**Background**

We make 1:50 construction models for adult collectors and sell them through specialist dealers. Owners of our model excavators ask for a tiltrotator with a three-finger grapple: the joint between arm and tool that tilts, turns and grips. It has no drive; the owner poses it by hand. It should show what the full-size machine shows: two tilt cylinders, a worm drive, hoses, and quick couplers above and below.

**Goals**

- Tilt at least 30 degrees each way, endless rotation, and at least 60 degrees of swing for each jaw.
- Any pose holds with a 25 g model bucket, its centre of mass 12 mm below the coupler's sole and up to 10 mm off the rotation axis.
- The grapple holds a 5 g model pipe.
- Excavator and tool are released with bare fingers, with no more than 8 N.

**Constraints**

- Volume: 3,000 a year.
- Factory cost: 20 euros at most, with tooling spread over five years.
- Packed level with the fingers forward, it fits a tray 31 mm long, 28 mm wide and 35 mm high.
- Mass: 18 g at most, or the excavator's arm sinks.
- Excavator side: two cross pins of 1.4 mm, 8.5 mm apart. The stick and link need 6.0 mm clear width.
- Tool side: a fixed 1.4 mm rear bar and, 12.0 mm ahead of it, a lug 5.0 mm wide, bored for a 1.4 mm pin.
- Handling must leave no lasting bend: 5 N inward or outward at the top of a tilt cylinder, 5 N down on a grapple cylinder, 20 N pull on the lower coupler, 0.1 N m against the end of the tilt, and 0.04 N m against either end of a jaw's swing.
- Use: heated rooms and display cabinets, touched with bare hands.

**Design reasoning**

**What fingers and a bucket ask**

The bucket weighs 0.245 N. Hanging on the rotation axis, 24 mm below a tilt axis at z = 12, it asks 0.245 × 24 × sin 35° = 3.4 N mm at full tilt. Turned across with its 10 mm offset, it asks 0.245 × (24 sin 35° + 10 cos 35°) = 5.4 N mm. Rotation needs at most 0.245 × 10 = 2.5 N mm. Fingers load the model far more than the bucket does, so they size the pins and rods.

**Five decisions that shape the unit**

1. **Zinc die castings for the bodies, headed steel for the pins and rods.** Milled brass would put machine time on twelve shapes in every unit, which a 20 euro cost cannot carry. Printed resin needs no dies, but its supports must be cleaned off by hand, and thin forks under pin loads would creep. Twelve small dies are spread over 15,000 units. Both tilt cylinders are alike, and so are both grapple cylinders, which saves dies.

2. **Working cylinders.** Between the ends of the tilt, the distance from rod eye to trunnion changes from 3.04 to 10.54 mm. A dummy of fixed length would block the motion, so each rod slides 7.5 mm in its barrel. The rod bottoms at 35 degrees and so forms the stop. The barrels lean out 13 degrees when level, which brings the width to about 25 mm.

3. **Two short tilt pins.** One long pin would run through the valve cover, which closes the well over the rotation screw. Two 1.15 mm pins, pressed into the frame's front and rear lugs, reach 2.27 mm into the housing and leave the middle free.

4. **Rubber holds the poses.** With a tight metal fit, a few hundredths of wear or paint separate stiff from loose. An O-ring with a 1 mm cord, squeezed to 0.72 mm, loses only 0.05 of its 0.28 mm squeeze to the same error. One sits at each end of the tilt axis. Another, squeezed to 0.8 mm under the rotation screw's head, presses the housing onto the neck. The screw seats on the spigot, so its tightness does not set the friction.

5. **The jaws are held in their cylinders.** A hub has only 0.1 mm above and below it, so a ring there would cost finger height. A rubber bush of 0.6 mm bore grips each 0.8 mm rod instead.

**Rods that fingers cannot bend**

- **Tilt rod, 1.1 mm.** Pushing 5 N at the cylinder's top, with the rod fully out and the housing held, puts 5 × 15.6 / 10.54 = 7.4 N on the eye. At the barrel's mouth, 9.34 mm away, that gives 7.4 × 9.34 / (π × 1.1³ / 32) = 530 MPa. The rod is therefore 23MnB4, hardened to 38 HRC, where it yields above 900 MPa, and nickel plated.
- **Grapple rod, 0.8 mm.** With the jaw shut, 5 N at the barrel's mouth puts 5 × 6.7 / 11.3 = 3.0 N on the rod's eye. The rigid bore begins 5.6 mm away, behind the bush: 3.0 × 5.6 / (π × 0.8³ / 32) = 330 MPa. Zinc would bend, so this is 23MnB4 too, as headed. Its wire must be shown to yield above that, or be hardened too.

**Forces at the stops**

- **Tilt.** 100 N mm on a 5.44 mm lever puts 18 N on one rod. Each bracket on the frame takes half, 2.15 mm out from the side plate: 9.2 × 2.15 / (1.1 × 2.3² / 6) = 20 MPa, where zinc yields near 200.
- **Jaw shut.** The heel meets the frame's nose 0.85 mm ahead of the pivot, so 40 N mm gives 47 N. The 0.8 mm rivet carries it at two faces: 47 / 2 / 0.50 = 47 MPa in shear. Bending governs: 47 / 2 × (0.65 / 2 + 0.1 + 2.6 / 4) / (π × 0.8³ / 32) = 500 MPa, while C10C yields at 300 to 400. The rivet must be of hardened steel, like the tilt rod.
- **Jaw open.** The rod bottoms with 40 / 2.55 = 16 N.

**Couplings that fingers can open**

- **Excavator.** A claw on the adapter hooks a fixed bar in the frame, and a smooth lock pin closes the joint. A rubber sleeve grips the pin. Its tip stands 0.8 mm proud on the far side for a thumb. The adapter then slides forward and lifts out.
- **Tool.** The rear bar hooks into two claws. A 1.4 mm pin passes through the far rail and the tool's lug into the near rail, and has a knob for a fingernail.

**Keeping the mass down**

The upper frame is an open box with 0.9 mm side plates. The grapple frame has four pockets 2.4 mm deep, and the lower coupler is hollow under a 1.0 mm deck.

**Making**

- **Castings:** zinc with at least one degree of draft on most cores. Holes that carry pins are drilled, then the castings are painted with the bores masked.
- **Upper frame:** four slides, for the side plates with their brackets and for the tilt bosses.
- **Adapter, rotator housing, lower coupler:** two slides each. **Grapple frame:** three. **Each jaw:** one, for the gap in its lever.
- **Tilt and grapple barrels:** split along their axes, then drilled.
- **Tilt caps:** separate from the barrels, so that a drill reaches the ferrules' holes.
- **Motor and valve covers:** plain two-part dies.
- **Pins, bar and rivets:** cold-headed C10C, but hardened steel for the jaw rivets; those that stay in are knurled. **Ferrules:** headed brass C260, nickel plated.
- **Bought:** O-rings, NBR tube cut to length, an M2 × 3 wafer-head screw with locking patch, and 0.55 mm PVC cord for the hoses.

One eye rivet serves all six eyes of the cylinders. It is pressed from one side: the shank passes the first cheek freely and the knurled end bites into the second, which lies on the anvil. The slender fork is never squeezed.

**Hoses**

Four dummy hoses run from the caps to the valve cover, with outward bows as slack for the tilt. They end on the housing, so no hose crosses the rotation joint.

**Assembly and service**

1. Stake the lower coupler to the grapple frame and glue in the tool sleeve.
2. Fit bushes and rods to the grapple barrels. Rivet in each jaw, then its cylinder.
3. Glue the motor cover into the housing and rivet in the tilt rods.
4. Lower the housing over the spigot. Add O-ring and screw, then glue on the valve cover.
5. Press the coupler bar into the upper frame. Stretch the tilt rings over the housing's spigots, lower the frame over them and press in the tilt pins.
6. Glue ferrules into caps and caps onto barrels. Slide the barrels over the rods and press in the trunnion pins.
7. Press the lock sleeve into the adapter, hook the adapter in, and push in the lock and tool pins.
8. Glue in the hoses.

The lock pin, the tool pin and the adapter come out by hand. The rest is permanent: the glued valve cover closes off the rotation screw, a trade for a clean top.

**Check against the brief**

- **Tray:** met, about 27.2 × 25 × 32 mm, level with the fingers forward. At full tilt the caps swing out to about 30 mm, so it must be packed level.
- **Mass:** about 15 g estimated; to be weighed.
- **Motion:** met. Tilt 35 degrees each way, rotation endless, each jaw 72 degrees.
- **Holding the bucket:** missed, since the tilt is not sure to hold. Tilt friction is estimated at 9 N mm against 5.4 plus the unit's own weight; slippery rubber could drop it to 5, which would miss. The gaps that squeeze the tilt rings must therefore shrink until even slippery rubber, slackened by age, carries the bucket and that weight; how far is to be worked out and tried, and the tilt will move more stiffly. Rotation is estimated at 26 against 2.5.
- **Holding the pipe:** to be tested. Jaw friction is estimated at 2 to 5 N mm. A smooth pipe held upright may slide through.
- **Release force:** to be tested, estimated at 3 to 6 N for the lock pin and 1 to 3 N for the tool pin.
- **Interfaces:** met for the pins. The excavator's holes are 1.45 mm and 8.46 mm apart, which its moving link takes up; the tool's seats are 12.0 mm apart. The bay for its 5.0 mm lug is 5.3 mm wide at the pin, to be tried with paint on. The arm's 6.0 mm clear width is to be tested after painting. A channel cast at 6.0 mm would miss it by the thickness of the paint, so the bare channel is 6.2 to 6.4 mm wide beside the stick. That leaves at least (6.2 - 6.0) / 2 = 0.1 mm for paint on each side, and cheeks 1.25 mm thick.
- **5 N on the cylinders:** the tilt rods bear it by the sum above; the grapple rods' yield strength is still to be shown. The glued caps are to be tested, and so are the grapple barrels' bores, which hold only 0.8 mm of rod behind the bush when the jaw is shut. A push along the tilt axis is not rated.
- **20 N pull:** to be tested. The two 1.5 mm pegs see 20 / 3.5 = 6 MPa, but the rotation ring will give and open the neck joint while pulled.
- **End-stop torques:** missed with the jaw shut, until its rivet is hardened. The brackets pass by the sum above; the pressed seats are to be tested.
- **Cost:** not costed; quotes for dies and parts must be added up before release. Shared cylinders, one rivet for six joints, headed pins and bought rubber serve it.
- **Bare hands:** not yet shown. Sweat can rust the tool pin's blackened steel, so it must be nickel plated like the lock pin.

Two weak spots remain. A finger tip bears only about 3.5 N across its plane, by estimate; handling trials must show whether it has to be thicker. The single finger has 0.125 mm on each side between the other two, while each jaw can shift 0.1 mm, so painted faces may brush; the hubs' play must shrink or that gap grow.

**Open point**

The model that follows does not yet have the tighter tilt rings, the hardened jaw rivets or the nickel-plated tool pin. All three hold up its release, and the rings alter the housing's die.

design.py (build123d, millimetres) builds the pieces and their assembly, and ends with product, the parts list, where each made piece names the folder of its shop programs. Its other words: bodies: what moves as one, the first standing still; joins: how the copies of a body hold; joints: a tree, each at 0 in the pose drawn; holds_by: the pair that keeps a setting, or hand, or load; stops: copies that meet at the end of a range; loops: pins that close a linkage; cables: drawn only; order: each copy with the way it comes from, and how far; show: about six seconds of the product at work; stands: false if it is held, hung or bolted down; mounted: what a wall, door or bench holds; comes_out: pulls right out; part_of: the larger machine; yearly: how many are made in a year; spec: the ratings, loads, sizes and flows of such a product; tools: tool points with their payload. Part 1 of 2:

FILE: design.py
from functools import cache
from math import asin, atan2, cos, degrees, dist, hypot, radians, sin, tan

from build123d import *


DRAFT = 1  # degrees, on cores and slides
EDGE, FINE_EDGE = 0.25, 0.15  # radii of cast edges
LEAD_IN = 0.1  # on the ends of pins
POINT = 118  # a drill's point
BREAKOUT = 0.3  # a drill runs so far past a through hole
KNURL = 0.1  # a pin's knurl is so much larger than its seat
MOUTH = 0.25  # a countersink is so much wider than its hole
EYE_R = 1.05

# The linkages turn on drive rivets, which are pressed from one side and never upset. The point draws the holes into line, the shank passes
# the first cheek and the eye freely, and the knurled end bites into the second cheek, which lies on the anvil
RIVET_D, RIVET_HOLE, RIVET_SEAT = 0.8, 0.85, 0.65  # the shank, the holes that it passes, the hole that holds the knurl
RIVET_POINT = (0.3, 0.2)  # across its tip, long
EYE_RIVET_HEAD, EYE_RIVET = (1.2, 0.4), (1.75, 3.0)  # across, high; the lengths of the plain shank and of the whole
JAW_RIVET_HEAD, JAW_RIVET = (1.3, 0.5), (3.35, 4.3)

# Axes. The rotation axis is z; the tilt axis runs along x and crosses it.
TILT_Z = 12.0
TILT_RANGE = 35  # each way
JAW_Z = 5.4
JAW_PIVOT = (9.55, 4.35)
JAW_OPEN, JAW_SHUT = 17, 55
SINGLE_OPEN = 13

# Tilt cylinders, z from the trunnion
CYLINDER_X, LEAN = -3.85, 13
EYE = (6.0, -2.6)  # y, z from the tilt axis
EYE_TO_TRUNNION = 6.9
TRUNNION = (EYE[0] + EYE_TO_TRUNNION * sin(radians(LEAN)), EYE[1] + EYE_TO_TRUNNION * cos(radians(LEAN)))
BARREL_D = 2.6
BARREL_BORE = 1.25
COLLAR_D, COLLAR_H, COLLAR_EDGE = 3.4, 2.4, 0.35
CAP, CAP_Z, CAP_EDGE = (5.0, 2.7, 1.55), 14.05, 0.3
CAP_PEG, CAP_SOCKET = (1.55, 0.55, 0.8), (1.7, 0.62, 0.9)  # across, axis to flat, long: the cap is drilled for its ferrules before it goes on the barrel
ROD_D, ROD_EYE_T = 1.1, 1.15
ROD_LENGTH, ROD_POINT, ROD_HOLE = 11.9, (0.8, 0.15), 0.9
FERRULE_D, FERRULE_H = 0.9, 1.3
FERRULE_AT, FERRULE_LEAN = (1.75, 0.7), 10
FERRULE_STUB = (0.55, 0.6)  # across, long
TRUNNION_PIN, TRUNNION_PIN_HEAD = (0.8, 2.7), (1.3, 0.2)  # across, long
TRUNNION_SEAT, TRUNNION_KNURL, TRUNNION_HOLE = 0.85, 1.3, 0.9  # in the bracket, the knurl's length, in the collar

# Upper frame, z from the tilt axis. Outlines are lists of corners, each with its radius.
FRAME_HALF, FRAME_INSIDE, FRAME_EDGE = 5.4, 4.5, 0.3
FRAME_PARTING = 3.0
FRONT_WALL, FRONT_Z = (7.6, 8.9), (2.65, 6.35)
FRONT_BEVEL = (0.45, 1.2)  # deep, high: thins the front wall toward its top
REAR_WALL, REAR_WALL_TOP = (-7.5, -6.4), 3.4
FRAME_SIDE = [(FRONT_WALL[1], FRONT_Z[0], 0.35), (FRONT_WALL[1], FRONT_Z[1], 0.5), (3.3, 7.75, 1.2), (0.6, 6.75, 5), (-2.9, 7.6, 1), (-5.2, 6.9, 3),
              (-8.2, 7.4, 1.2), (-9.4, 6.3, 1.2), (-9.2, 4.3, 2), (-7.7, 0.45, 0.7), (-6.0, 0.45, 0.6), (-5.5, 2.6, 0.4),
              (-0.75, 2.6, 0.3), (-0.5, 3.2, 0.2), (7.4, 3.7, 0.5), (7.55, FRONT_Z[0], 0)]
LUG_R, LUG_RELIEF = 2.15, 0.2
LUG_LEAD = 0.4  # a chamfer all round each lug's inner edge leads it over its friction ring
FRONT_LUG = [(4.4, 3.0, 0), (4.4, 2.7, 0), (2.85, 2.1, 1.8)]  # from the wall down toward the round end
REAR_LUG = [(4.4, 1.6, 0), (4.4, 1.1, 0), (2.4, 0.9, 0.8)]
ARCH = (4.3, 2.6, 3.35)  # the recess over the front lug: half width, foot, crown
REAR_WINDOW = [(-1.2, 2.75, 0.2), (-0.8, 2.0, 0.2), (0.8, 2.0, 0.2), (1.2, 2.75, 0.2)]
BOSS_D, BOSS_H = 2.8, 0.5
BOLT_D, BOLT_H, BOLT_CIRCLE, BOLTS = 0.5, 0.15, 2.05, 7
PAD = (1.7, 2.6, 0.3)  # under each bracket: long, high, thick
BRACKET, BRACKET_GAP, BRACKET_CORNER = (1.1, 2.3, 3.25), 3.6, 0.3  # thick, high, standing out
BRACKET_BOSS = (1.7, 0.5)  # across, long
BRACKET_BOLT = (0.6, 0.25, 1.2)  # across, high, apart
LOCK_AT, LOCK_HOLE = (3.1, 5.95), 1.2
BAR_AT, BAR_HEAD, BAR_KNURL = (-7.6, 5.5), (1.5, 0.3), 0.7  # the fixed bar for the adapter's claw

# The lock pin is smooth. A rubber sleeve in the adapter's far cheek grips it with 3 to 6 N, and a thumb pushes it out by its tip.
LOCK_HEAD = (1.5, 0.45)
LOCK_D, LOCK_PROUD, LOCK_POINT = 1.15, 0.8, (0.7, 0.4)  # the shank; how far its tip stands out
LOCK_SLEEVE, LOCK_SEAT = (1.0, 1.8, 1.5), (1.75, 2.3)  # bore, across, long; across, deep: the side plate shuts it in

# Tilt bearings: a pin knurled into each lug, on which the housing swings. An O-ring is stretched over a spigot at each end of the housing
TILT_SEAT, TILT_KNURL, TILT_BORE = 1.2, 1.3, (1.25, 2.5)  # in the lug, the knurl's length; in the housing: across, deep
TILT_PIN, TILT_PIN_HEAD = (1.15, 3.9), (1.5, 0.2)
TILT_RING, TILT_RING_GAP = (2, 1), 0.72
RING_SPIGOT, RING_ROOM, RING_CORNER = 2.1, 4.6, 0.4  # across the spigot; the square recess round the ring
END_PLAY = 0.08

# Adapter, z from the tilt axis
ADAPTER_HALF, ADAPTER_INSIDE = 4.35, 3.1  # the stick and link need 6.0 between the painted cheeks
ADAPTER_PARTING = 7.3
MOUNT_D = 1.45  # a sliding fit for the model excavator's own pins of 1.4: 70 mm at 1:50
MOUNT_HOLES = [(1.85, 10.1), (-6.6, 9.7)]
CHEEK = [(4.65, 4.35, 1.2), (4.65, 8.1, 3), (4.05, 9.75, 4), (2.6, 12.15, 1.6), (-0.3, 10.75, 4), (-3.6, 10.6, 4), (-7.85, 11.65, 1.4),
         (-7.9, 7.1, 0), (-8.5, 6.7, 0.3), (-8.5, 4.1, 0.3), (-5.5, 4.1, 1), (-4.5, 4.35, 1)]
WEB = [(5, 7.2, 0), (5, 9.0, 0), (3.5, 9.3, 0.3), (2.6, 8.15, 0.6), (-3, 8.15, 1), (-5, 7.6, 1), (-7.85, 7.6, 0.2), (-7.85, 6.8, 0), (-5, 6.8, 1), (-3, 7.2, 1)]  # dips for the stick's nose
WEB_BLEND = 0.3
CLAW = 1.3  # slot for the bar, and hole for the lock pin
LOCK_BOSS = (3.0, 1.25)  # inside each cheek: across, y of its end
STUD_AT, STUD = (-3.3, 8.1), (1.0, 0.5)

# Rotator housing, z from the tilt axis
FLANGE_R, FLANGE_Z = 5.9, (-3.85, -2.7)
BODY_R, BODY_TOP = 5.35, -0.25
HOUSING_SECTION = [(0, FLANGE_Z[0], 0), (FLANGE_R - 0.05, FLANGE_Z[0], 0.3), (FLANGE_R, FLANGE_Z[1], 0.3), (BODY_R, FLANGE_Z[1], 0.2), (BODY_R - 0.15, BODY_TOP, 0.65), (0, BODY_TOP, 0)]
PLATE, PLATE_H, PLATE_R, PLATE_ANGLE = (1.3, 3.0), 2.1, 4.75, 68  # the flats on its sides; the hoses pass over them at full tilt
WELL_D, WELL_FLOOR = 6.6, -2.65
WORM_AT, WORM_R, WORM_Y = (5.25, -1.85), 1.95, (-3.4, 4.2)
WORM_BAND = (2.3, 3.8, -1.5)  # under the front journal: radius, width, z
WORM_FLANGE = (3.4, 0.5)  # across, thick
WORM_BOLTS, WORM_BOLT_CIRCLE = (0.5, 0.25, 8), 2.8  # across, high, count
MOTOR_D, MOTOR_END = 2.6, 6.2
GUARD_END, GUARD_TOP = 6.6, -1.1
JOURNAL_D, JOURNAL_START = 3.8, 3.95
FORK_W, FORK_SLOT, FORK_ROOT = 3.0, 1.3, 4.75
FORK = [(2.2, -3.75, 0), (7.1, -3.75, 0.5), (7.1, -1.65, 0.5), (5.7, -1.5, 1), (3.2, -0.35, 0.6), (2.2, -0.35, 0)]  # y, z
COVER_D, COVER_H, COVER_Y = 2.9, 0.6, -4.3
COVER_PEG, COVER_HOLE = (1.4, 1.4), (1.6, 3.2)  # across, long

# Valve cover, z from the housing's top
VALVE_PLINTH = (7.4, 1.2, 1.0)  # square, high, corner
VALVE_BLOCK, VALVE_X, VALVE_BEVEL = (6.0, 6.5, 2.3, 0.8), 0.45, 0.6  # long, wide, high, corner
VALVE_PLAY = 0.2
VALVE_SPIGOT = (6.5, 0.8)  # across, long
VALVE_ROOM = (4.0, 1.5, 10)  # across at its ceiling, high, draft

# Hoses
HOSE_D = 0.55
HOSE_HOLE, HOSE_GRIP = 0.6, 0.7
HOSE_ENDS = [(2.3, 0.6), (1.2, 0.6)]  # x, z on the plinth's side: outer hose, inner hose
HOSE_WAYS = [  # a point beside the barrel and one beside the frame (x, y outward, z from the tilt axis), each with its heading; the bows are the slack for the tilt
    [((0.7, 11.9, 10.2), (0.4, 0.1, -0.9)), ((2.8, 11.0, 2.8), (0.05, -0.55, -0.8))],
    [((0.5, 11.1, 10.2), (0.4, 0.2, -0.9)), ((2.4, 10.4, 3.4), (0, -0.55, -0.8))]]

# Rotation bearing: the screw seats on the spigot, and the O-ring under its head, squeezed a fifth, presses the housing onto the neck
SPIGOT_D, SPIGOT_BORE = 4.05, 4.2
TURN_RING, TURN_RING_GAP = (4, 1), 0.8
SCREW_D, SCREW_PITCH, SCREW_LENGTH, SCREW_THREAD = 2, 0.4, 3, 3.8
SCREW_HEAD, SCREW_CROSS = (6, 0.5), (1.7, 0.4, 0.4)
SPIGOT_TOP = TILT_Z + WELL_FLOOR + TURN_RING_GAP

# Grapple frame, z from the jaws' middle plane. Its plans are halves.
GRAPPLE_H = 4.1
NOSE_HALF = 3.0
GRAPPLE_PLAN = [(-4.9, 2.9, 0.8), (-3.4, 4.7, 0.6), (7.9, 4.7, 0.4), (7.9, NOSE_HALF, 0.3), (10.9, NOSE_HALF, 0.6), (12.15, 1.7, 0.4)]
TOP_PLAN = [(-4.7, 2.7, 0.8), (-3.0, 4.5, 0.6), (1.2, 4.5, 0.5), (1.8, 5.3, 0.5), (4.9, 5.3, 1), (6.8, 4.5, 1.5), (8.9, 5.7, 1.5), (10.65, 5.4, 1.2), (11.15, 3.0, 2), (12.3, 1.8, 0.4)]
FOOT_PLAN = [(8.1, 5.55, 1.2), (10.7, 5.55, 1.2), (11.3, 3.1, 2), (12.4, 2.3, 0.4)]
DECK_PLAN, DECK_H = [(-3.9, 2.2, 0.8), (-2.6, 3.7, 0.6), (6.6, 3.7, 0.8)], 0.45  # the raised plate under the rotator
NECK_D = 8.4
TOP_BOLTS, TOP_BOLT = [(2.4, 4.6), (4.5, 4.6), (7.7, 4.2)], (0.7, 0.25)  # where; across, high
WINDOW_X, WINDOW = 8.75, (2.2, 4.6, 0.9)
WINDOW_BULGE = (0.5, 1.5, 0.4)  # of its front wall: deep, radius, blend
NOSE_POCKET = (2.2, 1.9, 1.2)  # wide, high, deep
ANCHOR, ANCHOR_R = (0.1, 6.25), 1.2
ANCHOR_ROOT = 2.5  # the ears' width on the frame
CORES = [(-2.4, 2.6, 2.4, 2.2), (4.2, 2.6, 5.0, 2.2)]  # pockets from below: x, y, long, wide
CORE_DEPTH, CORE_CORNER, CORE_ROOT = 2.4, 0.6, 0.4
PEG_X, PEG_D, PEG_ROOT, PEG_HOLE, PEG_HEAD = (-2.2, 2.4), 1.5, 0.3, 1.65, (2.1, 0.65)

# Jaws, about their pivots, as the near one lies
JAW_H, SLOT_H, JAW_PLAY = 2.6, 1.1, 0.1
POCKET_H = JAW_H + 2 * JAW_PLAY  # between the frame's plates, and over its ears
HUB_R, LEVER = 1.2, (-0.8, -2.8)
HEEL_AHEAD, HEEL_R = 0.85, 0.3  # meets the nose when the jaw is shut
SLOT_END, SLOT_FLOOR = 0.65, -1.45  # room for the rod's eye
FINGER_T, FINGER_TIP, FINGER_EDGE = 0.85, 0.3, 0.2
DOUBLE_FINGER = [(-0.8, -3.75), (4.2, -3.2), (8.4, -0.1), (7.9, 0.45), (4.9, -1.7), (1.0, -1.6)]  # outer arc to the tip, inner arc back
SINGLE_FINGER = [(0.3, -2.3), (4.7, -2.45), (8.15, 0.6), (7.6, 1.0), (4.6, -1.15), (1.0, -0.7)]

# Grapple cylinders, along x from their eyes
RAM_D, RAM_START, RAM_LENGTH = 2.1, 1.3, 6.7
RAM_COLLAR = (2.3, 1.0)  # across, long
RAM_NECK, RAM_EYE_T = 1.2, 0.9
PISTON_D, PISTON_LENGTH, PISTON_POINT, PISTON_EYE_R, RAM_BORE = 0.8, 6.4, (0.4, 0.25), 0.9, 0.9
BUSH, BUSH_SEAT = (0.6, 1.2, 1.0), 1.25  # bore, across, long: glued in the barrel's mouth, it grips the rod and holds the jaw with 2 to 5 N mm

# Lower coupler, z from its sole
COUPLER_HALF, COUPLER_INSIDE, COUPLER_H, COUPLER_FRONT = 4.85, 3.4, 3.95, 7.95
TOOL_PIN_D, TOOL_PIN, TOOL_SPACING = 1.4, (6.3, 1.6), 12
TOOL_HOLE = 1.45
RAIL = [(COUPLER_FRONT, 0, 0.6), (COUPLER_FRONT, COUPLER_H, 0.5), (-3.7, COUPLER_H, 0.4), (-4.9, 3.2, 0.3), (-4.3, 2.4, 0.4), (-4.5, 0, 1)]
TOOL_CLAW = [(-4.0, 0, 0), (-4.0, 3.3, 0), (-5.9, 2.8, 0), (-5.5, 1.4, 0), (-7.05, 1.55, 0.25), (-6.6, 0, 1)]
CLAW_Y, CLAW_SEAT, CLAW_MOUTH = (2.3, 3.6), 1.55, 120  # the mouth is as wide as the seat, and opens at this angle from x
COUPLER_WALLS = [(-4.25, -3.45), (4.0, 4.8)]  # cross walls, from x to x
COUPLER_DECK, COUPLER_CORNER, COUPLER_ROOT = 1.0, 0.5, 0.35
COUPLER_ARCH = 0.7  # the cross walls' lower edge
BAY_HALF = 2.7  # the bay for a tool's front lug is open ahead and below
SIDE_TAB = (0.9, 3.2, 1.7, 0.9, 0.2)  # x, z, long, high, proud
SIDE_GROOVE = (4.7, 1.3, 0.6, 1.6, 0.2)  # x, z, wide, high, deep

# A tool hooks its rear bar into the claws and swings its lug into the bay. The tool pin then goes in from the far side through rail, lug and rail,
# and ends short of the near face. A rubber sleeve, glued in the far rail, grips it with 1 to 3 N
TOOL_PIN_LENGTH, TOOL_PIN_POINT = 9.0, (0.9, 0.3)
TOOL_KNOB = [(2.3, 0.45), (2.8, 0.8)]  # across, up to: its foot, and the rim for a fingernail
TOOL_SLEEVE, TOOL_SEAT = (1.2, 2.0, 1.0), (2.05, 1.3)  # bore, across, long; across, deep

X, Y, Z = Vector(1, 0, 0), Vector(0, 1, 0), Vector(0, 0, 1)
SIDES = (-1, 1)
THROUGH = 12  # more than any half size
ON_FLOOR = (Align.CENTER, Align.CENTER, Align.MIN)
HANGING = (Align.CENTER, Align.CENTER, Align.MAX)


def slope(height):
    return abs(height) * tan(radians(DRAFT))


def point_depth(across):
    return across / 2 / tan(radians(POINT / 2))


def turned(point, angle):
    c, s = cos(radians(angle)), sin(radians(angle))
    return point[0] * c - point[1] * s, point[0] * s + point[1] * c


def ram_at(angle):
    """Length and heading of the near grapple cylinder when its jaw is shut by that angle."""
    x, y = turned(LEVER, angle)
    x, y = x + JAW_PIVOT[0] - ANCHOR[0], y - JAW_PIVOT[1] + ANCHOR[1]
    return hypot(x, y), degrees(atan2(y, x))


def head_profile(across, high):
    """Radius and z round a flat head that stands on z = 0."""
    bevel = min(high / 2, FINE_EDGE)
    return [(0, high), (across / 2 - bevel, high), (across / 2, high - bevel), (across / 2, 0)]


def point_profile(d, long, point):
    """Likewise round the pointed end of a shank."""
    return [(d / 2, point[1] - long), (point[0] / 2, -long), (0, -long)]


def pin_profile(head, shank, seat, knurl):
    """A pressed pin: under the head come the knurl and the plain shank, which passes the seat freely."""
    (d, long), crest = shank, (seat + KNURL) / 2  # knurls are drawn plain, over their crests
    return [*head_profile(*head), (crest, 0), (crest, -knurl), (d / 2, -knurl - 2 * LEAD_IN), *point_profile(d, long, (d - 2 * LEAD_IN, 2 * LEAD_IN))]


def rivet_profile(head, lengths):
    """A drive rivet from the rim of its dome: the plain shank, then the knurled end."""
    (plain, long), crest = lengths, RIVET_SEAT + KNURL
    return [(head[0] / 2, 0), (RIVET_D / 2, 0), (RIVET_D / 2, -plain), (crest / 2, -plain - LEAD_IN), *point_profile(crest, long, RIVET_POINT)]


def knob_profile(foot, rim):
    return [(0, rim[1]), (rim[0] / 2 - LEAD_IN, rim[1]), (rim[0] / 2, rim[1] - LEAD_IN), (rim[0] / 2, foot[1]), (foot[0] / 2, foot[1] - LEAD_IN), (foot[0] / 2, 0)]


TILT_PIN_PROFILE = pin_profile(TILT_PIN_HEAD, TILT_PIN, TILT_SEAT, TILT_KNURL)
TRUNNION_PIN_PROFILE = pin_profile(TRUNNION_PIN_HEAD, TRUNNION_PIN, TRUNNION_SEAT, TRUNNION_KNURL)
BAR_PROFILE = pin_profile(BAR_HEAD, (LOCK_D, 2 * FRAME_HALF), LOCK_HOLE, BAR_KNURL)
LOCK_PIN_PROFILE = [*head_profile(*LOCK_HEAD), (LOCK_D / 2, 0), *point_profile(LOCK_D, 2 * FRAME_HALF + LOCK_PROUD, LOCK_POINT)]
TOOL_PIN_PROFILE = [*knob_profile(*TOOL_KNOB), (TOOL_PIN_D / 2, 0), *point_profile(TOOL_PIN_D, TOOL_PIN_LENGTH, TOOL_PIN_POINT)]
FERRULE_PROFILE = [(0, FERRULE_STUB[1]), (FERRULE_STUB[0] / 2, FERRULE_STUB[1]), (FERRULE_STUB[0] / 2, 0), (FERRULE_D / 2, -LEAD_IN), (FERRULE_D / 2, -FERRULE_H),
                   (HOSE_HOLE / 2, -FERRULE_H), (HOSE_HOLE / 2, HOSE_GRIP - FERRULE_H), (0, HOSE_GRIP - FERRULE_H)]

# Rear and front: the bosses' faces, the lugs' inner faces on the tilt axis, the ends of the housing's spigots, and the faces behind the rings.
BOSS_X = (REAR_WALL[0] - BOSS_H, FRONT_WALL[1] - LUG_RELIEF + BOSS_H)
LUG_X = (REAR_WALL[1] - slope(FRAME_PARTING), FRONT_WALL[0] + slope(FRAME_PARTING))
JOURNAL_X = [x - way * END_PLAY for x, way in zip(LUG_X, SIDES)]
RING_X = [x - way * TILT_RING_GAP for x, way in zip(LUG_X, SIDES)]

# Stops: each rod bottoms in its barrel, and each jaw shuts on its heel.
TILT_SHORT, TILT_LONG = (dist(turned(EYE, way * TILT_RANGE), TRUNNION) for way in (1, -1))
BARREL_DEPTH = ROD_LENGTH - TILT_SHORT + COLLAR_H / 2 - point_depth(BARREL_BORE - ROD_POINT[0])
RAM_DEPTH = RAM_LENGTH + PISTON_LENGTH - ram_at(-JAW_OPEN)[0] - point_depth(RAM_BORE - PISTON_POINT[0])
HEEL = turned((HEEL_AHEAD, JAW_PIVOT[1] - NOSE_HALF - HEEL_R), -JAW_SHUT)


def rivet_holes(at, way, grip, slot):
    """The holes for a drive rivet in a fork: the seat goes right through, and the first cheek is then opened for the shank."""
    return [(at, way, RIVET_SEAT, grip + LEAD_IN), (at, way, RIVET_HOLE, (grip - slot) / 2 + LEAD_IN)]


def cross_hole(at, half, across, sides=SIDES):
    """A hole along y, drilled in line from the near side and countersunk on those sides."""
    return [((at[0], side * half, at[1]), -side * Y, across, 2 * half + BREAKOUT if side < 0 else BREAKOUT, across + MOUTH) for side in sides]


# Drilled holes: where, which way, across, deep, and across a countersink.
TILT_HOLES = [((x, 0, 0), -way * X, TILT_SEAT, abs(x - lug) + BREAKOUT) for x, lug, way in zip(BOSS_X, LUG_X, SIDES)]
LOCK_HOLES = [((x, side * FRAME_HALF, z), -side * Y, LOCK_HOLE, 2 * FRAME_HALF + BREAKOUT) for (x, z), side in zip((LOCK_AT, BAR_AT), SIDES)]
BRACKET_HOLES = [((CYLINDER_X + way * (BRACKET_GAP / 2 + BRACKET[0] + BRACKET_BOSS[1]), side * TRUNNION[0], TRUNNION[1]), -way * X, TRUNNION_SEAT, BRACKET[0] + BRACKET_BOSS[1] + BREAKOUT)
                 for side in SIDES for way in SIDES]
FRAME_HOLES = TILT_HOLES + LOCK_HOLES + BRACKET_HOLES
LOCK_SEAT_HOLE = ((LOCK_AT[0], ADAPTER_HALF, LOCK_AT[1]), -Y, *LOCK_SEAT)
ADAPTER_HOLES = [*[hole for at in MOUNT_HOLES for hole in cross_hole(at, ADAPTER_HALF, MOUNT_D)], *cross_hole(LOCK_AT, ADAPTER_HALF, CLAW, (-1,)), LOCK_SEAT_HOLE]
FORK_HOLES = [rivet_holes((CYLINDER_X - FORK_W / 2, side * EYE[0], EYE[1]), X, FORK_W, FORK_SLOT) for side in SIDES]
HOUSING_HOLES = [((0, 0, WELL_FLOOR), -Z, SPIGOT_BORE, WELL_FLOOR - FLANGE_Z[0] + BREAKOUT),
                 *[((x, 0, 0), -way * X, *TILT_BORE, TILT_BORE[0] + MOUTH) for x, way in zip(JOURNAL_X, SIDES)], *FORK_HOLES[0], *FORK_HOLES[1]]
VALVE_HOLES = [((x, side * VALVE_PLINTH[0] / 2, z), -side * Y, HOSE_HOLE, HOSE_GRIP) for x, z in HOSE_ENDS for side in SIDES]
BARREL_HOLES = [((0, 0, -COLLAR_H / 2), Z, BARREL_BORE, BARREL_DEPTH, BARREL_BORE + MOUTH), ((-COLLAR_D / 2, 0, 0), X, TRUNNION_HOLE, COLLAR_D + BREAKOUT)]
CAP_HOLES = [((FERRULE_AT[0], side * FERRULE_AT[1], 0), Z.rotate(Axis.Y, -FERRULE_LEAN), HOSE_HOLE, HOSE_GRIP) for side in SIDES]
ROD_HOLES = [((-ROD_EYE_T / 2, 0, 0), X, ROD_HOLE, ROD_EYE_T + BREAKOUT)]
GRAPPLE_HOLES = [hole for (x, y), grip, slot in ((JAW_PIVOT, GRAPPLE_H, POCKET_H), (ANCHOR, POCKET_H, SLOT_H)) for side in SIDES
                 for hole in rivet_holes((x, side * y, grip / 2), -Z, grip, slot)]
SCREW_HOLE = ((0, 0, SPIGOT_TOP - JAW_Z), -Z, SCREW_D - SCREW_PITCH, SPIGOT_TOP - COUPLER_H + BREAKOUT)
DOUBLE_JAW_HOLES, SINGLE_JAW_HOLES = ([((0, 0, up * JAW_H / 2), -up * Z, RIVET_HOLE, JAW_H + BREAKOUT, RIVET_HOLE + MOUTH),  # the single jaw is fitted turned over
                                       *rivet_holes((*LEVER, up * JAW_H / 2), -up * Z, JAW_H, SLOT_H)] for up in (1, -1))
PISTON_HOLES = [((-RAM_EYE_T / 2, 0, 0), X, RIVET_HOLE, RAM_EYE_T + BREAKOUT)]
RAM_HOLES = [((RAM_LENGTH, 0, 0), -X, RAM_BORE, RAM_DEPTH), ((RAM_LENGTH, 0, 0), -X, BUSH_SEAT, BUSH[2]), ((0, 0, RAM_EYE_T / 2), -Z, RIVET_HOLE, RAM_EYE_T + BREAKOUT)]
TOOL_SEAT_HOLE = ((TOOL_PIN[0], COUPLER_HALF, TOOL_PIN[1]), -Y, *TOOL_SEAT)
COUPLER_HOLES = [((TOOL_PIN[0], -COUPLER_HALF, TOOL_PIN[1]), Y, TOOL_HOLE, 2 * COUPLER_HALF + BREAKOUT), TOOL_SEAT_HOLE]


def outline(corners):
    """A sketch through corners (u, v, radius), each rounded by its radius."""
    points = [corner[:2] for corner in corners]
    clockwise = sum(a[0] * b[1] - a[1] * b[0] for a, b in zip(points, points[1:] + points[:1])) < 0
    with BuildSketch() as sketch:
        Polygon(*(points[::-1] if clockwise else points), align=None)
        for u, v, radius in corners:
            if radius:
                fillet(sketch.vertices().sort_by_distance((u, v, 0))[0], radius)
    return sketch.sketch


def both_halves(corners):
    return corners + [(u, -v, radius) for u, v, radius in corners[::-1]]


def waist(half, parting, reach=THROUGH):
    """The section of two cores that meet at the parting, each with its draft."""
    wide = half + slope(reach)
    return outline([(side * u, parting + side * v, 0) for side in SIDES for u, v in ((wide, -reach), (half, 0), (wide, reach))])


def tapered(long, wide, radius, high, angle, crown=0):
    """A rounded block that stands on z = 0 and narrows upward by the angle; crown rounds its top edge."""
    with BuildPart() as block:
        Box(long, wide, high, align=ON_FLOOR)
        draft(block.faces().filter_by(Axis.Z, reverse=True), Plane.XY, angle)
        fillet(block.edges().group_by(Axis.Z)[1], radius)
        if crown:
            fillet(end_edges(block, Axis.Z, (-1,)), crown)
    return block.part


def drill_bit(across, depth, mouth=0):
    top = [(mouth / 2, -BREAKOUT), (mouth / 2, 0), (across / 2, (mouth - across) / 2)] if mouth else [(across / 2, -BREAKOUT)]
    with BuildPart() as bit:
        with BuildSketch(Plane.XZ):
            Polygon((0, -BREAKOUT), *top, (across / 2, depth), (0, depth + point_depth(across)), align=None)
        revolve(axis=Axis.Z)
    return bit.part


def drilled(casting, holes):
    with BuildPart() as piece:
        add(casting)
        for at, way, *sizes in holes:
            add(Plane(at, z_dir=way) * drill_bit(*sizes), mode=Mode.SUBTRACT)
    return piece.part


def end_edges(builder, axis, ends=(0, -1)):
    """The edges round the first and last flat faces along an axis."""
    groups = builder.faces().filter_by(axis).group_by(axis)
    return ShapeList(edge for end in ends for face in groups[end] for edge in face.outer_wire().edges())


def tilt_lug(shoulder, wall, way):
    """A lug that narrows to a round end, with its boss and ring of bolt heads facing that way along x."""
    y, z, _ = shoulder[-1]
    lean = asin(LUG_R / hypot(y, z)) - atan2(y, z)
    half = shoulder + [(LUG_R * tan(radians(45) + lean / 2), -LUG_R, LUG_R - 0.01)]
    inner, outer = ((0,), (-1,))[::way]
    face = Plane((wall[way > 0], 0, 0), x_dir=Z, z_dir=way * X)
    with BuildPart() as lug:
        extrude(Plane.YZ.offset(wall[0]) * outline(half + [(-u, v, r) for u, v, r in half[::-1]]), wall[1] - wall[0], dir=X)
        fillet([edge for edge in end_edges(lug, Axis.X, outer) if edge.center().Z < shoulder[1][1]], EDGE)
        chamfer([edge for edge in end_edges(lug, Axis.X, inner) if edge.center().Z < shoulder[1][1]], LUG_LEAD)
        with BuildSketch(face):
            Circle(BOSS_D / 2)
        extrude(amount=BOSS_H)
        fillet(end_edges(lug, Axis.X, outer), LEAD_IN)
        with BuildSketch(face.offset(BOSS_H)):
            with PolarLocations(BOLT_CIRCLE / 2, BOLTS):
                Circle(BOLT_D / 2)
        extrude(amount=BOLT_H)
    return lug.part


def trunnion_brackets():
    """The two bearing blocks on the frame's near side; the collar swings between them."""
    wall = Plane((CYLINDER_X, EDGE - FRAME_HALF, TRUNNION[1]), x_dir=X, z_dir=-Y)
    apart = BRACKET_GAP + BRACKET[0]
    with BuildPart() as brackets:
        with BuildSketch(wall):
            with GridLocations(apart, 0, 2, 1):
                RectangleRounded(*PAD[:2], BRACKET_CORNER)
        extrude(amount=PAD[2] + EDGE)
        with BuildSketch(wall):
            with GridLocations(apart, 0, 2, 1):
                RectangleRounded(*BRACKET[:2], BRACKET_CORNER)
        extrude(amount=BRACKET[2] + EDGE, taper=DRAFT)
        fillet(end_edges(brackets, Axis.Y, (0,)), FINE_EDGE)
        with BuildSketch(wall.offset(BRACKET[2] + EDGE)):
            with GridLocations(apart, BRACKET_BOLT[2], 2, 2):
                Circle(BRACKET_BOLT[0] / 2)
        extrude(amount=BRACKET_BOLT[1])
        for way in SIDES:
            with BuildSketch(Plane.YZ.offset(CYLINDER_X + way * apart / 2)):
                with Locations((-TRUNNION[0], TRUNNION[1])):
                    Circle(BRACKET_BOSS[0] / 2)
                    Rectangle(TRUNNION[0] - FRAME_HALF + EDGE, BRACKET_BOSS[0], align=(Align.MIN, Align.CENTER))
            extrude(amount=way * (BRACKET[0] / 2 + BRACKET_BOSS[1]))
    return brackets.part


@cache
def frame_casting():
    deep, high = FRONT_BEVEL
    bevel = [(FRONT_WALL[0] - deep, FRONT_Z[1] - 2 * high, 0), (FRONT_WALL[0] + 2 * deep, FRONT_Z[1] + high, 0), (FRONT_WALL[0] - deep, FRONT_Z[1] + high, 0)]
    rear = [(-THROUGH, -THROUGH, 0), (REAR_WALL[0], -THROUGH, 0), (REAR_WALL[0], REAR_WALL_TOP, 0), (0, REAR_WALL_TOP, 0), (0, THROUGH, 0), (-THROUGH, THROUGH, 0)]
    room = Pos((FRONT_WALL[0] + REAR_WALL[1]) / 2, 0) * waist((FRONT_WALL[0] - REAR_WALL[1]) / 2, FRAME_PARTING)
    with BuildPart() as frame:
        extrude(Plane.XZ * outline(FRAME_SIDE), FRAME_HALF, both=True)
        fillet(end_edges(frame, Axis.Y), FRAME_EDGE)
        between = extrude(Plane.YZ * waist(FRAME_INSIDE, FRAME_PARTING), THROUGH, both=True, mode=Mode.PRIVATE)
        add(extrude(Plane.XZ * outline(rear), THROUGH, both=True, mode=Mode.PRIVATE) & between, mode=Mode.SUBTRACT)
        with BuildSketch(Plane.YZ.offset(FRONT_WALL[1])):
            with BuildLine():
                arch = ThreePointArc((-ARCH[0], ARCH[1]), (0, ARCH[2]), (ARCH[0], ARCH[1]))
                Line(arch @ 0, arch @ 1)
            make_face()
        extrude(amount=-LUG_RELIEF, mode=Mode.SUBTRACT)
        add([tilt_lug(FRONT_LUG, (FRONT_WALL[0], FRONT_WALL[1] - LUG_RELIEF), 1), tilt_lug(REAR_LUG, REAR_WALL, -1)])
        for cut in (room, outline(bevel)):
            add(extrude(Plane.XZ * cut, THROUGH, both=True, mode=Mode.PRIVATE) & between, mode=Mode.SUBTRACT)
        extrude(Plane.YZ.offset(REAR_WALL[0]) * outline(REAR_WINDOW), -REAR_WALL[0], dir=X, mode=Mode.SUBTRACT)
        near = add(trunnion_brackets())
        mirror(near, Plane.XZ)
    return frame.part


def make_upper_frame():
    return drilled(frame_casting(), FRAME_HOLES)


def adapter_channel():
    """The room between the cheeks, above and below the web, which blends into them on its upper side."""
    front, rear = WEB[0][0], WEB[6][0]
    with BuildPart() as channel:
        extrude(Plane.YZ * waist(ADAPTER_INSIDE, ADAPTER_PARTING), THROUGH, both=True)
        extrude(Plane.XZ * outline(WEB), ADAPTER_HALF, both=True, mode=Mode.SUBTRACT)
        upper = channel.edges().filter_by(Axis.Y, reverse=True).filter_by_position(Axis.Z, ADAPTER_PARTING + EDGE, THROUGH)
        fillet(upper.filter_by_position(Axis.X, rear + FINE_EDGE, front - LEAD_IN), WEB_BLEND)
    return channel.part


def lock_boss():
    """The guide for the lock pin inside the near cheek; it hangs from the web."""
    across, end = LOCK_BOSS
    with BuildPart() as boss:
        with BuildSketch(Plane.XZ.offset(end)):
            with Locations(LOCK_AT):
                Circle(across / 2)
                Rectangle(across, ADAPTER_PARTING - LOCK_AT[1], align=(Align.CENTER, Align.MIN))
        extrude(amount=ADAPTER_INSIDE + EDGE - end)
        fillet([edge for edge in end_edges(boss, Axis.Y, (-1,)) if edge.center().Z < ADAPTER_PARTING - LEAD_IN], EDGE)
    return boss.part


@cache
def adapter_casting():
    with BuildPart() as adapter:
        extrude(Plane.XZ * outline(CHEEK), ADAPTER_HALF, both=True)
        fillet(end_edges(adapter, Axis.Y), EDGE)
        add(adapter_channel(), mode=Mode.SUBTRACT)
        near = add(lock_boss())
        mirror(near, Plane.XZ)
        with BuildSketch(Plane.XZ):
            with Locations((BAR_AT[0] - CLAW, BAR_AT[1])):
                SlotCenterToCenter(2 * CLAW, CLAW)
        extrude(amount=ADAPTER_HALF, both=True, mode=Mode.SUBTRACT)
        with BuildSketch(Plane.XZ.offset(ADAPTER_HALF)):
            with Locations(STUD_AT):
                Circle(STUD[0] / 2)
        stud = extrude(amount=STUD[1])
        mirror(stud, Plane.XZ)
        fillet(end_edges(adapter, Axis.Y), EDGE)
    return adapter.part


def make_adapter():
    return drilled(adapter_casting(), ADAPTER_HOLES)


def rod_fork():
    """The housing's fork for the far rod's eye."""
    with BuildPart() as fork:
        extrude(Plane.YZ.offset(CYLINDER_X) * outline(FORK), FORK_W / 2, both=True)
        fillet(end_edges(fork, Axis.X), FINE_EDGE)
        with Locations((CYLINDER_X, FORK_ROOT, EYE[1])):
            Box(FORK_SLOT, THROUGH, THROUGH, align=(Align.CENTER, Align.MIN, Align.CENTER), mode=Mode.SUBTRACT)
    return fork.part


def worm_case():
    """The worm's bulge, with a bolted flange at the near end and the hydraulic motor in its guard at the far end."""
    far = Plane.XZ.offset(-WORM_Y[1])
    near = Plane.XZ.offset(-WORM_Y[0]).shift_origin((WORM_AT[0], WORM_Y[0], WORM_AT[1]))
    with BuildPart() as worm:
        with BuildSketch(far):
            with Locations(WORM_AT):
                Circle(WORM_R)
                Rectangle(WORM_R, WORM_R, align=Align.MAX)
        extrude(amount=WORM_Y[1] - WORM_Y[0])
        fillet(end_edges(worm, Axis.Y), EDGE)
        with BuildSketch(far):
            with Locations(WORM_AT):
                Circle(MOTOR_D / 2)
        extrude(amount=WORM_Y[1] - MOTOR_END)
        fillet(end_edges(worm, Axis.Y, (-1,)), EDGE)
        with BuildSketch(far.offset(EDGE)):
            with Locations(WORM_AT):
                Circle(WORM_R)
                Rectangle(WORM_R, WORM_R, align=Align.MAX)
            split(bisect_by=Plane.XZ.offset(-GUARD_TOP))
        extrude(amount=WORM_Y[1] - EDGE - GUARD_END)
        fillet(end_edges(worm, Axis.Y, (-1,)), FINE_EDGE)
        with BuildSketch(near):
            Circle(WORM_FLANGE[0] / 2)
        extrude(amount=WORM_FLANGE[1])
        with BuildSketch(near.offset(WORM_FLANGE[1])):
            with PolarLocations(WORM_BOLT_CIRCLE / 2, WORM_BOLTS[2], 180 / WORM_BOLTS[2]):
                Circle(WORM_BOLTS[0] / 2)
        extrude(amount=WORM_BOLTS[1])
        with BuildSketch(near):
            Circle(COVER_D / 2)
        extrude(amount=WORM_Y[0] - COVER_Y)
    return worm.part


def worm_band():
    with BuildPart() as band:
        with BuildSketch(Plane.XZ):
            with Locations((WORM_AT[0], WORM_BAND[2])):
                Circle(WORM_BAND[0])
        extrude(amount=WORM_BAND[1] / 2, both=True)
        fillet(end_edges(band, Axis.Y), FINE_EDGE)
    return band.part


@cache
def housing_casting():
    with BuildPart() as housing:
        revolve(Plane.XZ * outline(HOUSING_SECTION), Axis.Z)
        with Locations((0, 0, FLANGE_Z[1] - LEAD_IN)):
            with PolarLocations(PLATE_R, 2, -PLATE_ANGLE, 2 * PLATE_ANGLE, endpoint=True):
                add(tapered(*PLATE, BRACKET_CORNER, PLATE_H, 2 * DRAFT, FINE_EDGE))
        far = add(rod_fork())
        mirror(far, Plane.XZ)
        add([worm_case(), worm_band()])
        for x, end, way, foot in zip(RING_X, JOURNAL_X, SIDES, (FLANGE_Z[0], WORM_BAND[2])):
            with BuildSketch(Plane.YZ.offset(x)):
                Circle(JOURNAL_D / 2)
                Rectangle(JOURNAL_D, -foot, align=(Align.CENTER, Align.MAX))
            extrude(amount=way * JOURNAL_START - x)
            with BuildSketch(Plane.YZ.offset(x)):
                RectangleRounded(RING_ROOM, RING_ROOM if way > 0 else THROUGH, RING_CORNER)
            extrude(amount=way * TILT_RING_GAP, mode=Mode.SUBTRACT)
            with BuildSketch(Plane.YZ.offset(x)):
                Circle(RING_SPIGOT / 2)
            extrude(amount=end - x)
        chamfer(end_edges(housing, Axis.X), END_PLAY)
        with BuildSketch(Plane.XY.offset(BODY_TOP)):
            RectangleRounded(VALVE_PLINTH[0] + VALVE_PLAY, VALVE_PLINTH[0] + VALVE_PLAY, VALVE_PLINTH[2])
        extrude(amount=THROUGH, mode=Mode.SUBTRACT)
        with BuildSketch(Plane.XY.offset(WELL_FLOOR)):
            Circle(WELL_D / 2)
        extrude(amount=BODY_TOP - WELL_FLOOR, taper=-2 * DRAFT, mode=Mode.SUBTRACT)
        with BuildSketch(Plane.XZ.offset(-COVER_Y)):
            with Locations(WORM_AT):
                Circle(COVER_HOLE[0] / 2)
        extrude(amount=-COVER_HOLE[1], taper=DRAFT, mode=Mode.SUBTRACT)
    return housing.part


def make_rotator_housing():
    return drilled(housing_casting(), HOUSING_HOLES)


def make_motor_cover():
    with BuildPart() as cover:
        with BuildSketch():
            Circle(COVER_D / 2)
        extrude(amount=COVER_H, taper=2 * DRAFT)
        fillet(end_edges(cover, Axis.Z, (-1,)), EDGE)
        Cylinder(COVER_PEG[0] / 2, COVER_PEG[1], align=HANGING)
        chamfer(end_edges(cover, Axis.Z, (0,)), 2 * LEAD_IN)
    return cover.part


@cache
def valve_cover_casting():
    long, wide, high, corner = VALVE_BLOCK
    with BuildPart() as cover:
        add(tapered(VALVE_PLINTH[0], VALVE_PLINTH[0], VALVE_PLINTH[2], VALVE_PLINTH[1], DRAFT, FINE_EDGE))
        with BuildSketch():
            with Locations((VALVE_X, 0)):
                RectangleRounded(long, wide, corner)
        extrude(amount=high)
        chamfer(end_edges(cover, Axis.Z, (-1,)), VALVE_BEVEL)
        Cylinder(VALVE_SPIGOT[0] / 2, VALVE_SPIGOT[1], align=HANGING)
        chamfer(end_edges(cover, Axis.Z, (0,)), 2 * LEAD_IN)
        with BuildSketch(Plane.XY.offset(VALVE_ROOM[1])):
            Circle(VALVE_ROOM[0] / 2)
        extrude(amount=-VALVE_ROOM[1] - VALVE_SPIGOT[1], taper=-VALVE_ROOM[2], mode=Mode.SUBTRACT)
    return cover.part


def make_valve_cover():
    return drilled(valve_cover_casting(), VALVE_HOLES)


def keyed_peg(across, flat, long):
    """A round peg with a flat toward +x."""
    with BuildPart() as peg:
        with BuildSketch():
            Circle(across / 2)
            split(bisect_by=Plane.YZ.offset(flat), keep=Keep.BOTTOM)
        extrude(amount=long, taper=2 * DRAFT)
        chamfer(end_edges(peg, Axis.Z, (-1,)), LEAD_IN)
    return peg.part


@cache
def tilt_barrel_casting():
    with BuildPart() as barrel:
        Cylinder(COLLAR_D / 2, COLLAR_H)
        fillet(end_edges(barrel, Axis.Z), COLLAR_EDGE)
        Cylinder(BARREL_D / 2, CAP_Z, align=ON_FLOOR)
        with Locations((0, 0, CAP_Z)):
            add(keyed_peg(*CAP_PEG))
    return barrel.part


def make_tilt_barrel():
    return drilled(tilt_barrel_casting(), BARREL_HOLES)


@cache
def tilt_cap_casting():
    with BuildPart() as cap:
        Box(*CAP, align=ON_FLOOR)
        fillet(cap.edges(), CAP_EDGE)
        add(keyed_peg(*CAP_SOCKET), mode=Mode.SUBTRACT)
    return cap.part


def make_tilt_cap():
    return drilled(tilt_cap_casting(), CAP_HOLES)


def eyed_rod(across, long, point, eye_r, eye_t):
    """A rod along z, with a ball at its foot that is ground flat on both sides."""
    with BuildPart() as rod:
        Sphere(eye_r)
        Box(eye_t, THROUGH, THROUGH, mode=Mode.INTERSECT)
        with BuildSketch(Plane.XZ):
            Polygon((0, 0), (across / 2, 0), (across / 2, long - point[1]), (point[0] / 2, long), (0, long), align=None)
        revolve(axis=Axis.Z)
    return rod.part


def make_tilt_rod():
    return drilled(eyed_rod(ROD_D, ROD_LENGTH, ROD_POINT, EYE_R, ROD_EYE_T), ROD_HOLES)


def anchor_ears():
    """The fork for the far grapple cylinder; the floor of its slot stops the eye in line with the holes."""
    x, y = ANCHOR
    with BuildPart() as ears:
        with BuildSketch():
            with Locations(ANCHOR):
                Circle(ANCHOR_R)
            with Locations((x, GRAPPLE_PLAN[1][1] - EDGE)):
                Rectangle(ANCHOR_ROOT, EDGE)
            make_hull()
        extrude(amount=POCKET_H / 2, both=True)
        with Locations((x, y - ANCHOR_R - JAW_PLAY)):
            Box(THROUGH, THROUGH, SLOT_H, align=(Align.CENTER, Align.MIN, Align.CENTER), mode=Mode.SUBTRACT)
    return ears.part


@cache
def grapple_casting(staked=True):
    under, ceiling, top = COUPLER_H - JAW_Z, POCKET_H / 2, GRAPPLE_H / 2
    tail = 0 if staked else PEG_HEAD[1] * (PEG_HEAD[0] / PEG_D) ** 2
    with BuildPart() as frame:
        extrude(Plane.XY.offset(ceiling) * outline(both_halves(TOP_PLAN)), top - ceiling, dir=Z)
        fillet(end_edges(frame, Axis.Z, (-1,)), EDGE)
        extrude(Plane.XY.offset(top) * outline(both_halves(DECK_PLAN)), DECK_H, dir=Z)
        fillet(end_edges(frame, Axis.Z, (-1,)), EDGE)
        with Locations(*[(x, side * y, top) for x, y in TOP_BOLTS for side in SIDES]):
            Cylinder(TOP_BOLT[0] / 2, TOP_BOLT[1], align=ON_FLOOR)
        extrude(Plane.XY.offset(under) * outline(both_halves(GRAPPLE_PLAN)), ceiling - under, dir=Z)
        extrude(Plane.XY.offset(-top) * outline(both_halves(FOOT_PLAN)), top - ceiling, dir=Z)
        far = add(anchor_ears())
        mirror(far, Plane.XZ)
        with Locations((0, 0, top)):
            Cylinder(NECK_D / 2, TILT_Z + FLANGE_Z[0] - JAW_Z - top, align=ON_FLOOR)
        Cylinder(SPIGOT_D / 2, SPIGOT_TOP - JAW_Z, align=ON_FLOOR)
        chamfer(end_edges(frame, Axis.Z, (-1,)), 2 * LEAD_IN)
        with BuildSketch(Plane.XY.offset(-top)) as window:
            with Locations((WINDOW_X, 0)):
                RectangleRounded(*WINDOW)
            with Locations((WINDOW_X + WINDOW[0] / 2 - WINDOW_BULGE[0] + WINDOW_BULGE[1], 0)):
                Circle(WINDOW_BULGE[1], mode=Mode.SUBTRACT)
            fillet(window.vertices().sort_by_distance((WINDOW_X + WINDOW[0] / 2, 0, 0))[:2], WINDOW_BULGE[2])
        extrude(amount=GRAPPLE_H, taper=-DRAFT, mode=Mode.SUBTRACT)
        with BuildSketch(Plane.YZ.offset(GRAPPLE_PLAN[-1][0] - NOSE_POCKET[2])):
            RectangleRounded(*NOSE_POCKET[:2], EDGE)
        extrude(amount=2 * NOSE_POCKET[2], taper=-DRAFT, mode=Mode.SUBTRACT)
        for x, y, long, wide in CORES:
            with Locations((x, y, under), (x, -y, under)):
                add(tapered(long, wide, CORE_CORNER, CORE_DEPTH, 3 * DRAFT, CORE_ROOT), mode=Mode.SUBTRACT)
        with Locations(*[(x, 0, under) for x in PEG_X]):
            Cylinder(PEG_D / 2, COUPLER_DECK + tail, align=HANGING)
        fillet(frame.edges(Select.LAST).filter_by(GeomType.CIRCLE).group_by(Axis.Z)[-1], PEG_ROOT)
        if staked:
            with Locations(*[(x, 0, under - COUPLER_DECK) for x in PEG_X]):
                Cylinder(PEG_HEAD[0] / 2, PEG_HEAD[1], align=HANGING)
    return frame.part


def make_grapple_frame(staked=True):
    thread = (*SCREW_HOLE[:2], SCREW_D, SCREW_THREAD)
    return drilled(grapple_casting(staked), [*GRAPPLE_HOLES, SCREW_HOLE, thread])


def finger(points, thickness, round_faces):
    root, bow, tip, inner_tip, inner_bow, inner_root = points
    with BuildPart() as blade:
        with BuildSketch() as plan:
            with BuildLine():
                ThreePointArc(root, bow, tip)
                Line(tip, inner_tip)
                ThreePointArc(inner_tip, inner_bow, inner_root)
                Polyline(inner_root, (0, 0), root)
            make_face()
            fillet(plan.vertices().sort_by(Axis.X)[-2:], FINGER_TIP)
        extrude(amount=thickness / 2, both=True)
        fillet([edge for edge in end_edges(blade, Axis.Z, round_faces) if edge.center().X > HUB_R], FINGER_EDGE)
    return blade.part


def jaw_lever():
    """Hub, heel and lever, which both jaws share."""
    with BuildPart() as lever:
        with BuildSketch():
            Circle(HUB_R)
            with Locations(LEVER):
                Circle(EYE_R)
            with Locations(HEEL):
                Circle(HEEL_R)
            make_hull()
        extrude(amount=JAW_H / 2, both=True)
        fillet(end_edges(lever, Axis.Z), FINE_EDGE)
    return lever.part


def fork_slot(end):
    """The gap in the lever for the rod's eye, as far forward as end."""
    with BuildPart() as slot:
        with BuildSketch():
            Polygon((2 * SLOT_FLOOR, -LEAD_IN), (2 * SLOT_FLOOR, -THROUGH), (end, -THROUGH), (end, SLOT_FLOOR), (0, SLOT_FLOOR), align=None)
        extrude(amount=SLOT_H / 2, both=True)
    return slot.part


@cache
def double_jaw_casting():
    with BuildPart() as jaw:
        add(jaw_lever())
        with Locations((0, 0, (JAW_H + SLOT_H) / 4)):
            upper = add(finger(DOUBLE_FINGER, (JAW_H - SLOT_H) / 2, (-1,)))
        mirror(upper, Plane.XY)
        add(fork_slot(2 * HUB_R), mode=Mode.SUBTRACT)
    return jaw.part


def make_double_jaw():
    return drilled(double_jaw_casting(), DOUBLE_JAW_HOLES)


@cache
def single_jaw_casting():
    with BuildPart() as jaw:
        add(jaw_lever())
        add(finger(SINGLE_FINGER, FINGER_T, (0, -1)))
        add(fork_slot(SLOT_END), mode=Mode.SUBTRACT)
    return jaw.part


def make_single_jaw():
    return drilled(single_jaw_casting(), SINGLE_JAW_HOLES)


@cache
def grapple_barrel_casting():
    step, collar = RAM_LENGTH - RAM_COLLAR[1], RAM_COLLAR[0] / 2
    with BuildPart() as barrel:
        Cylinder(ANCHOR_R, RAM_EYE_T)
        chamfer(end_edges(barrel, Axis.Z), FINE_EDGE)
        with Locations((RAM_START, 0)):
            Box(RAM_START, RAM_NECK, RAM_EYE_T)
        revolve(outline([(RAM_START, 0, 0), (RAM_START, RAM_D / 2, EDGE), (step, RAM_D / 2, 0), (step, collar, 0), (RAM_LENGTH, collar, EDGE), (RAM_LENGTH, 0, 0)]), Axis.X)
    return barrel.part


def make_grapple_barrel():
    return drilled(grapple_barrel_casting(), RAM_HOLES)


def make_grapple_rod():
    return drilled(eyed_rod(PISTON_D, PISTON_LENGTH, PISTON_POINT, PISTON_EYE_R, RAM_EYE_T), PISTON_HOLES)

@cache
def coupler_casting():
    rear, front = COUPLER_WALLS
    deck = COUPLER_H - COUPLER_DECK
    with BuildPart() as coupler:
        extrude(Plane.XZ * outline(RAIL), COUPLER_HALF, both=True)
        fillet(end_edges(coupler, Axis.Y), EDGE)
        with Locations((rear[0], 0, 0)):
            Box(THROUGH, 2 * CLAW_Y[0], COUPLER_H, align=(Align.MAX, Align.CENTER, Align.MIN), mode=Mode.SUBTRACT)
            Box(front[1] - rear[0] + LEAD_IN, 2 * COUPLER_INSIDE, COUPLER_ARCH, align=(Align.MIN, Align.CENTER, Align.MIN), mode=Mode.SUBTRACT)
        with Locations(((rear[1] + front[0]) / 2, 0, COUPLER_ARCH)):
            add(tapered(front[0] - rear[1], 2 * COUPLER_INSIDE, COUPLER_CORNER, deck - COUPLER_ARCH, 2 * DRAFT, COUPLER_ROOT), mode=Mode.SUBTRACT)
        with Locations((front[1] + THROUGH / 2, 0, 0)):
            add(tapered(THROUGH, 2 * BAY_HALF, COUPLER_CORNER, deck, 2 * DRAFT, COUPLER_ROOT), mode=Mode.SUBTRACT)
        for side in SIDES:
            with BuildSketch(Plane.XZ.offset(side * CLAW_Y[0])) as claw:
                add(outline(TOOL_CLAW))
                with Locations((TOOL_PIN[0] - TOOL_SPACING, TOOL_PIN[1])):
                    Circle(CLAW_SEAT / 2, mode=Mode.SUBTRACT)
                    Rectangle(THROUGH, CLAW_SEAT, CLAW_MOUTH, (Align.MIN, Align.CENTER), Mode.SUBTRACT)
                fillet(claw.vertices().sort_by_distance((*TOOL_CLAW[2][:2], 0))[0], FINE_EDGE)
            extrude(amount=side * (CLAW_Y[1] - CLAW_Y[0]))
            for (x, z, long, high, deep), way, mode in ((SIDE_TAB, side, Mode.ADD), (SIDE_GROOVE, -side, Mode.SUBTRACT)):
                with BuildSketch(Plane.XZ.offset(side * COUPLER_HALF)):
                    with Locations((x, z)):
                        RectangleRounded(long, high, EDGE)
                extrude(amount=way * deep, mode=mode)
        with Locations(*[(x, 0, COUPLER_H) for x in PEG_X]):
            Cylinder(PEG_HOLE / 2, COUPLER_DECK, align=HANGING, mode=Mode.SUBTRACT)
        chamfer(coupler.edges(Select.LAST).filter_by(GeomType.CIRCLE).group_by(Axis.Z)[-1], PEG_ROOT)
    return coupler.part


def make_lower_coupler():
    return drilled(coupler_casting(), COUPLER_HOLES)


def headed(profile):
    with BuildPart() as pin:
        with BuildSketch(Plane.XZ):
            Polygon(*profile[::-1], align=None)
        revolve(axis=Axis.Z)
    return pin.part


def make_tilt_pin():
    return headed(TILT_PIN_PROFILE)


def make_trunnion_pin():
    return headed(TRUNNION_PIN_PROFILE)


def make_lock_pin():
    return headed(LOCK_PIN_PROFILE)


def make_tool_pin():
    return headed(TOOL_PIN_PROFILE)


def make_coupler_bar():
    return headed(BAR_PROFILE)


def make_ferrule():
    return headed(FERRULE_PROFILE)


def drive_rivet(head, lengths):
    top, profile = (0, head[1]), rivet_profile(head, lengths)
    with BuildPart() as rivet:
        with BuildSketch(Plane.XZ):
            with BuildLine():
                TangentArc(top, profile[0], tangent=(1, 0))
                Polyline(*profile, top)
            make_face()
        revolve(axis=Axis.Z)
    return rivet.part


def make_eye_rivet():
    return drive_rivet(EYE_RIVET_HEAD, EYE_RIVET)


def make_jaw_rivet():
    return drive_rivet(JAW_RIVET_HEAD, JAW_RIVET)


def make_sleeve(bore, across, long):
    with BuildPart() as sleeve:
        Cylinder(across / 2, long, align=ON_FLOOR)
        Hole(bore / 2)
    return sleeve.part


def make_ring(bore, cord):
    with BuildPart() as ring:
        Torus((bore + cord) / 2, cord / 2)
    return ring.part


def make_rotation_screw():
    with BuildPart() as screw:
        Cylinder(SCREW_HEAD[0] / 2, SCREW_HEAD[1], align=ON_FLOOR)
        fillet(end_edges(screw, Axis.Z, (-1,)), EDGE)
        Cylinder(SCREW_D / 2, SCREW_LENGTH, align=HANGING)
        chamfer(end_edges(screw, Axis.Z, (0,)), SCREW_PITCH / 2)
        with BuildSketch(Plane.XY.offset(SCREW_HEAD[1])):
            Rectangle(*SCREW_CROSS[:2])
            Rectangle(*SCREW_CROSS[:2], rotation=90)
        extrude(amount=-SCREW_CROSS[2], mode=Mode.SUBTRACT)
    return screw.part


# Places; the near side comes first in each list.
UPPER = Pos(0, 0, TILT_Z)
BARRELS = [UPPER * Pos(CYLINDER_X, side * TRUNNION[0], TRUNNION[1]) * Rot(-side * LEAN, 0, 0) for side in SIDES]
RODS = [place * Pos(0, 0, -EYE_TO_TRUNNION) for place in BARRELS]
CAPS = [place * Pos(0, 0, CAP_Z) for place in BARRELS]
FERRULES = [place * Pos(FERRULE_AT[0], side * FERRULE_AT[1]) * Rot(0, -FERRULE_LEAN, 0) for place, out in zip(CAPS, SIDES) for side in (out, -out)]
JAW_POSES = (0, -SINGLE_OPEN)
HANDS = (Pos(0, 0, JAW_Z), Pos(0, 0, JAW_Z) * Rot(180, 0, 0))  # the far side is the near side turned over
JAWS = [hand * Pos(JAW_PIVOT[0], -JAW_PIVOT[1]) * Rot(0, 0, pose) for hand, pose in zip(HANDS, JAW_POSES)]
RAMS = [hand * Pos(ANCHOR[0], -ANCHOR[1]) * Rot(0, 0, ram_at(pose)[1]) for hand, pose in zip(HANDS, JAW_POSES)]
PISTONS = [ram * Pos(ram_at(pose)[0], 0) for ram, pose in zip(RAMS, JAW_POSES)]
TOOL_LOCK = Location(Plane(TOOL_SEAT_HOLE[0], z_dir=Y))

BLACK, GREEN = "#0e1110 paint", "#242d22 paint"
NAMES, JAW_NAMES, JAW_COPIES = ("near", "far"), ("double jaw", "single jaw"), ("Double jaw-1", "Single jaw-1")


def facing(at, way):
    """A place in the upper frame's coordinates, with its z that way."""
    return UPPER * Location(Plane(at, z_dir=way))


def seated(hole):
    return facing(hole[0], -hole[1])


def spot(place, point=(0, 0, 0)):
    return list((place * Pos(*point)).position)


def way_of(place, way):
    return list((place * Pos(way)).position - place.position)


def cast(name, finish, **more):
    return {name: {"folder": name.lower().replace(" ", "_"), "material": "zinc", "finish": finish, **more}}


def sleeve_of(bore, across, long):
    return {"bought": f"NBR tube {bore:g} x {across:g}, 70 Shore A, cut {long:g} long", "material": "rubber NBR", "finish": "black rubber"}


def hose(k):
    """From a ferrule, down beside the barrel and under the side plate into the valve cover."""
    barrel, side = f"{NAMES[k // 2]} barrel", SIDES[k // 2]
    at, inward, _, deep = VALVE_HOLES[2 * (k % 2) + k // 2]
    end = Vector(at) + Z * (TILT_Z + BODY_TOP)
    return {"d": HOSE_D, "finish": "#1e1c19 plastic", "through": [
        *[[barrel, spot(FERRULES[k], (0, 0, z - FERRULE_H - LEAD_IN)), way_of(FERRULES[k], -Z)] for z in (HOSE_GRIP, 0)],
        *[[body, [x, side * y, TILT_Z + z], [dx, side * dy, dz]] for body, ((x, y, z), (dx, dy, dz)) in zip((barrel, "frame"), HOSE_WAYS[k % 2])],
        *[["housing", list(end + inward * (step - LEAD_IN)), list(inward)] for step in (0, deep)]]}
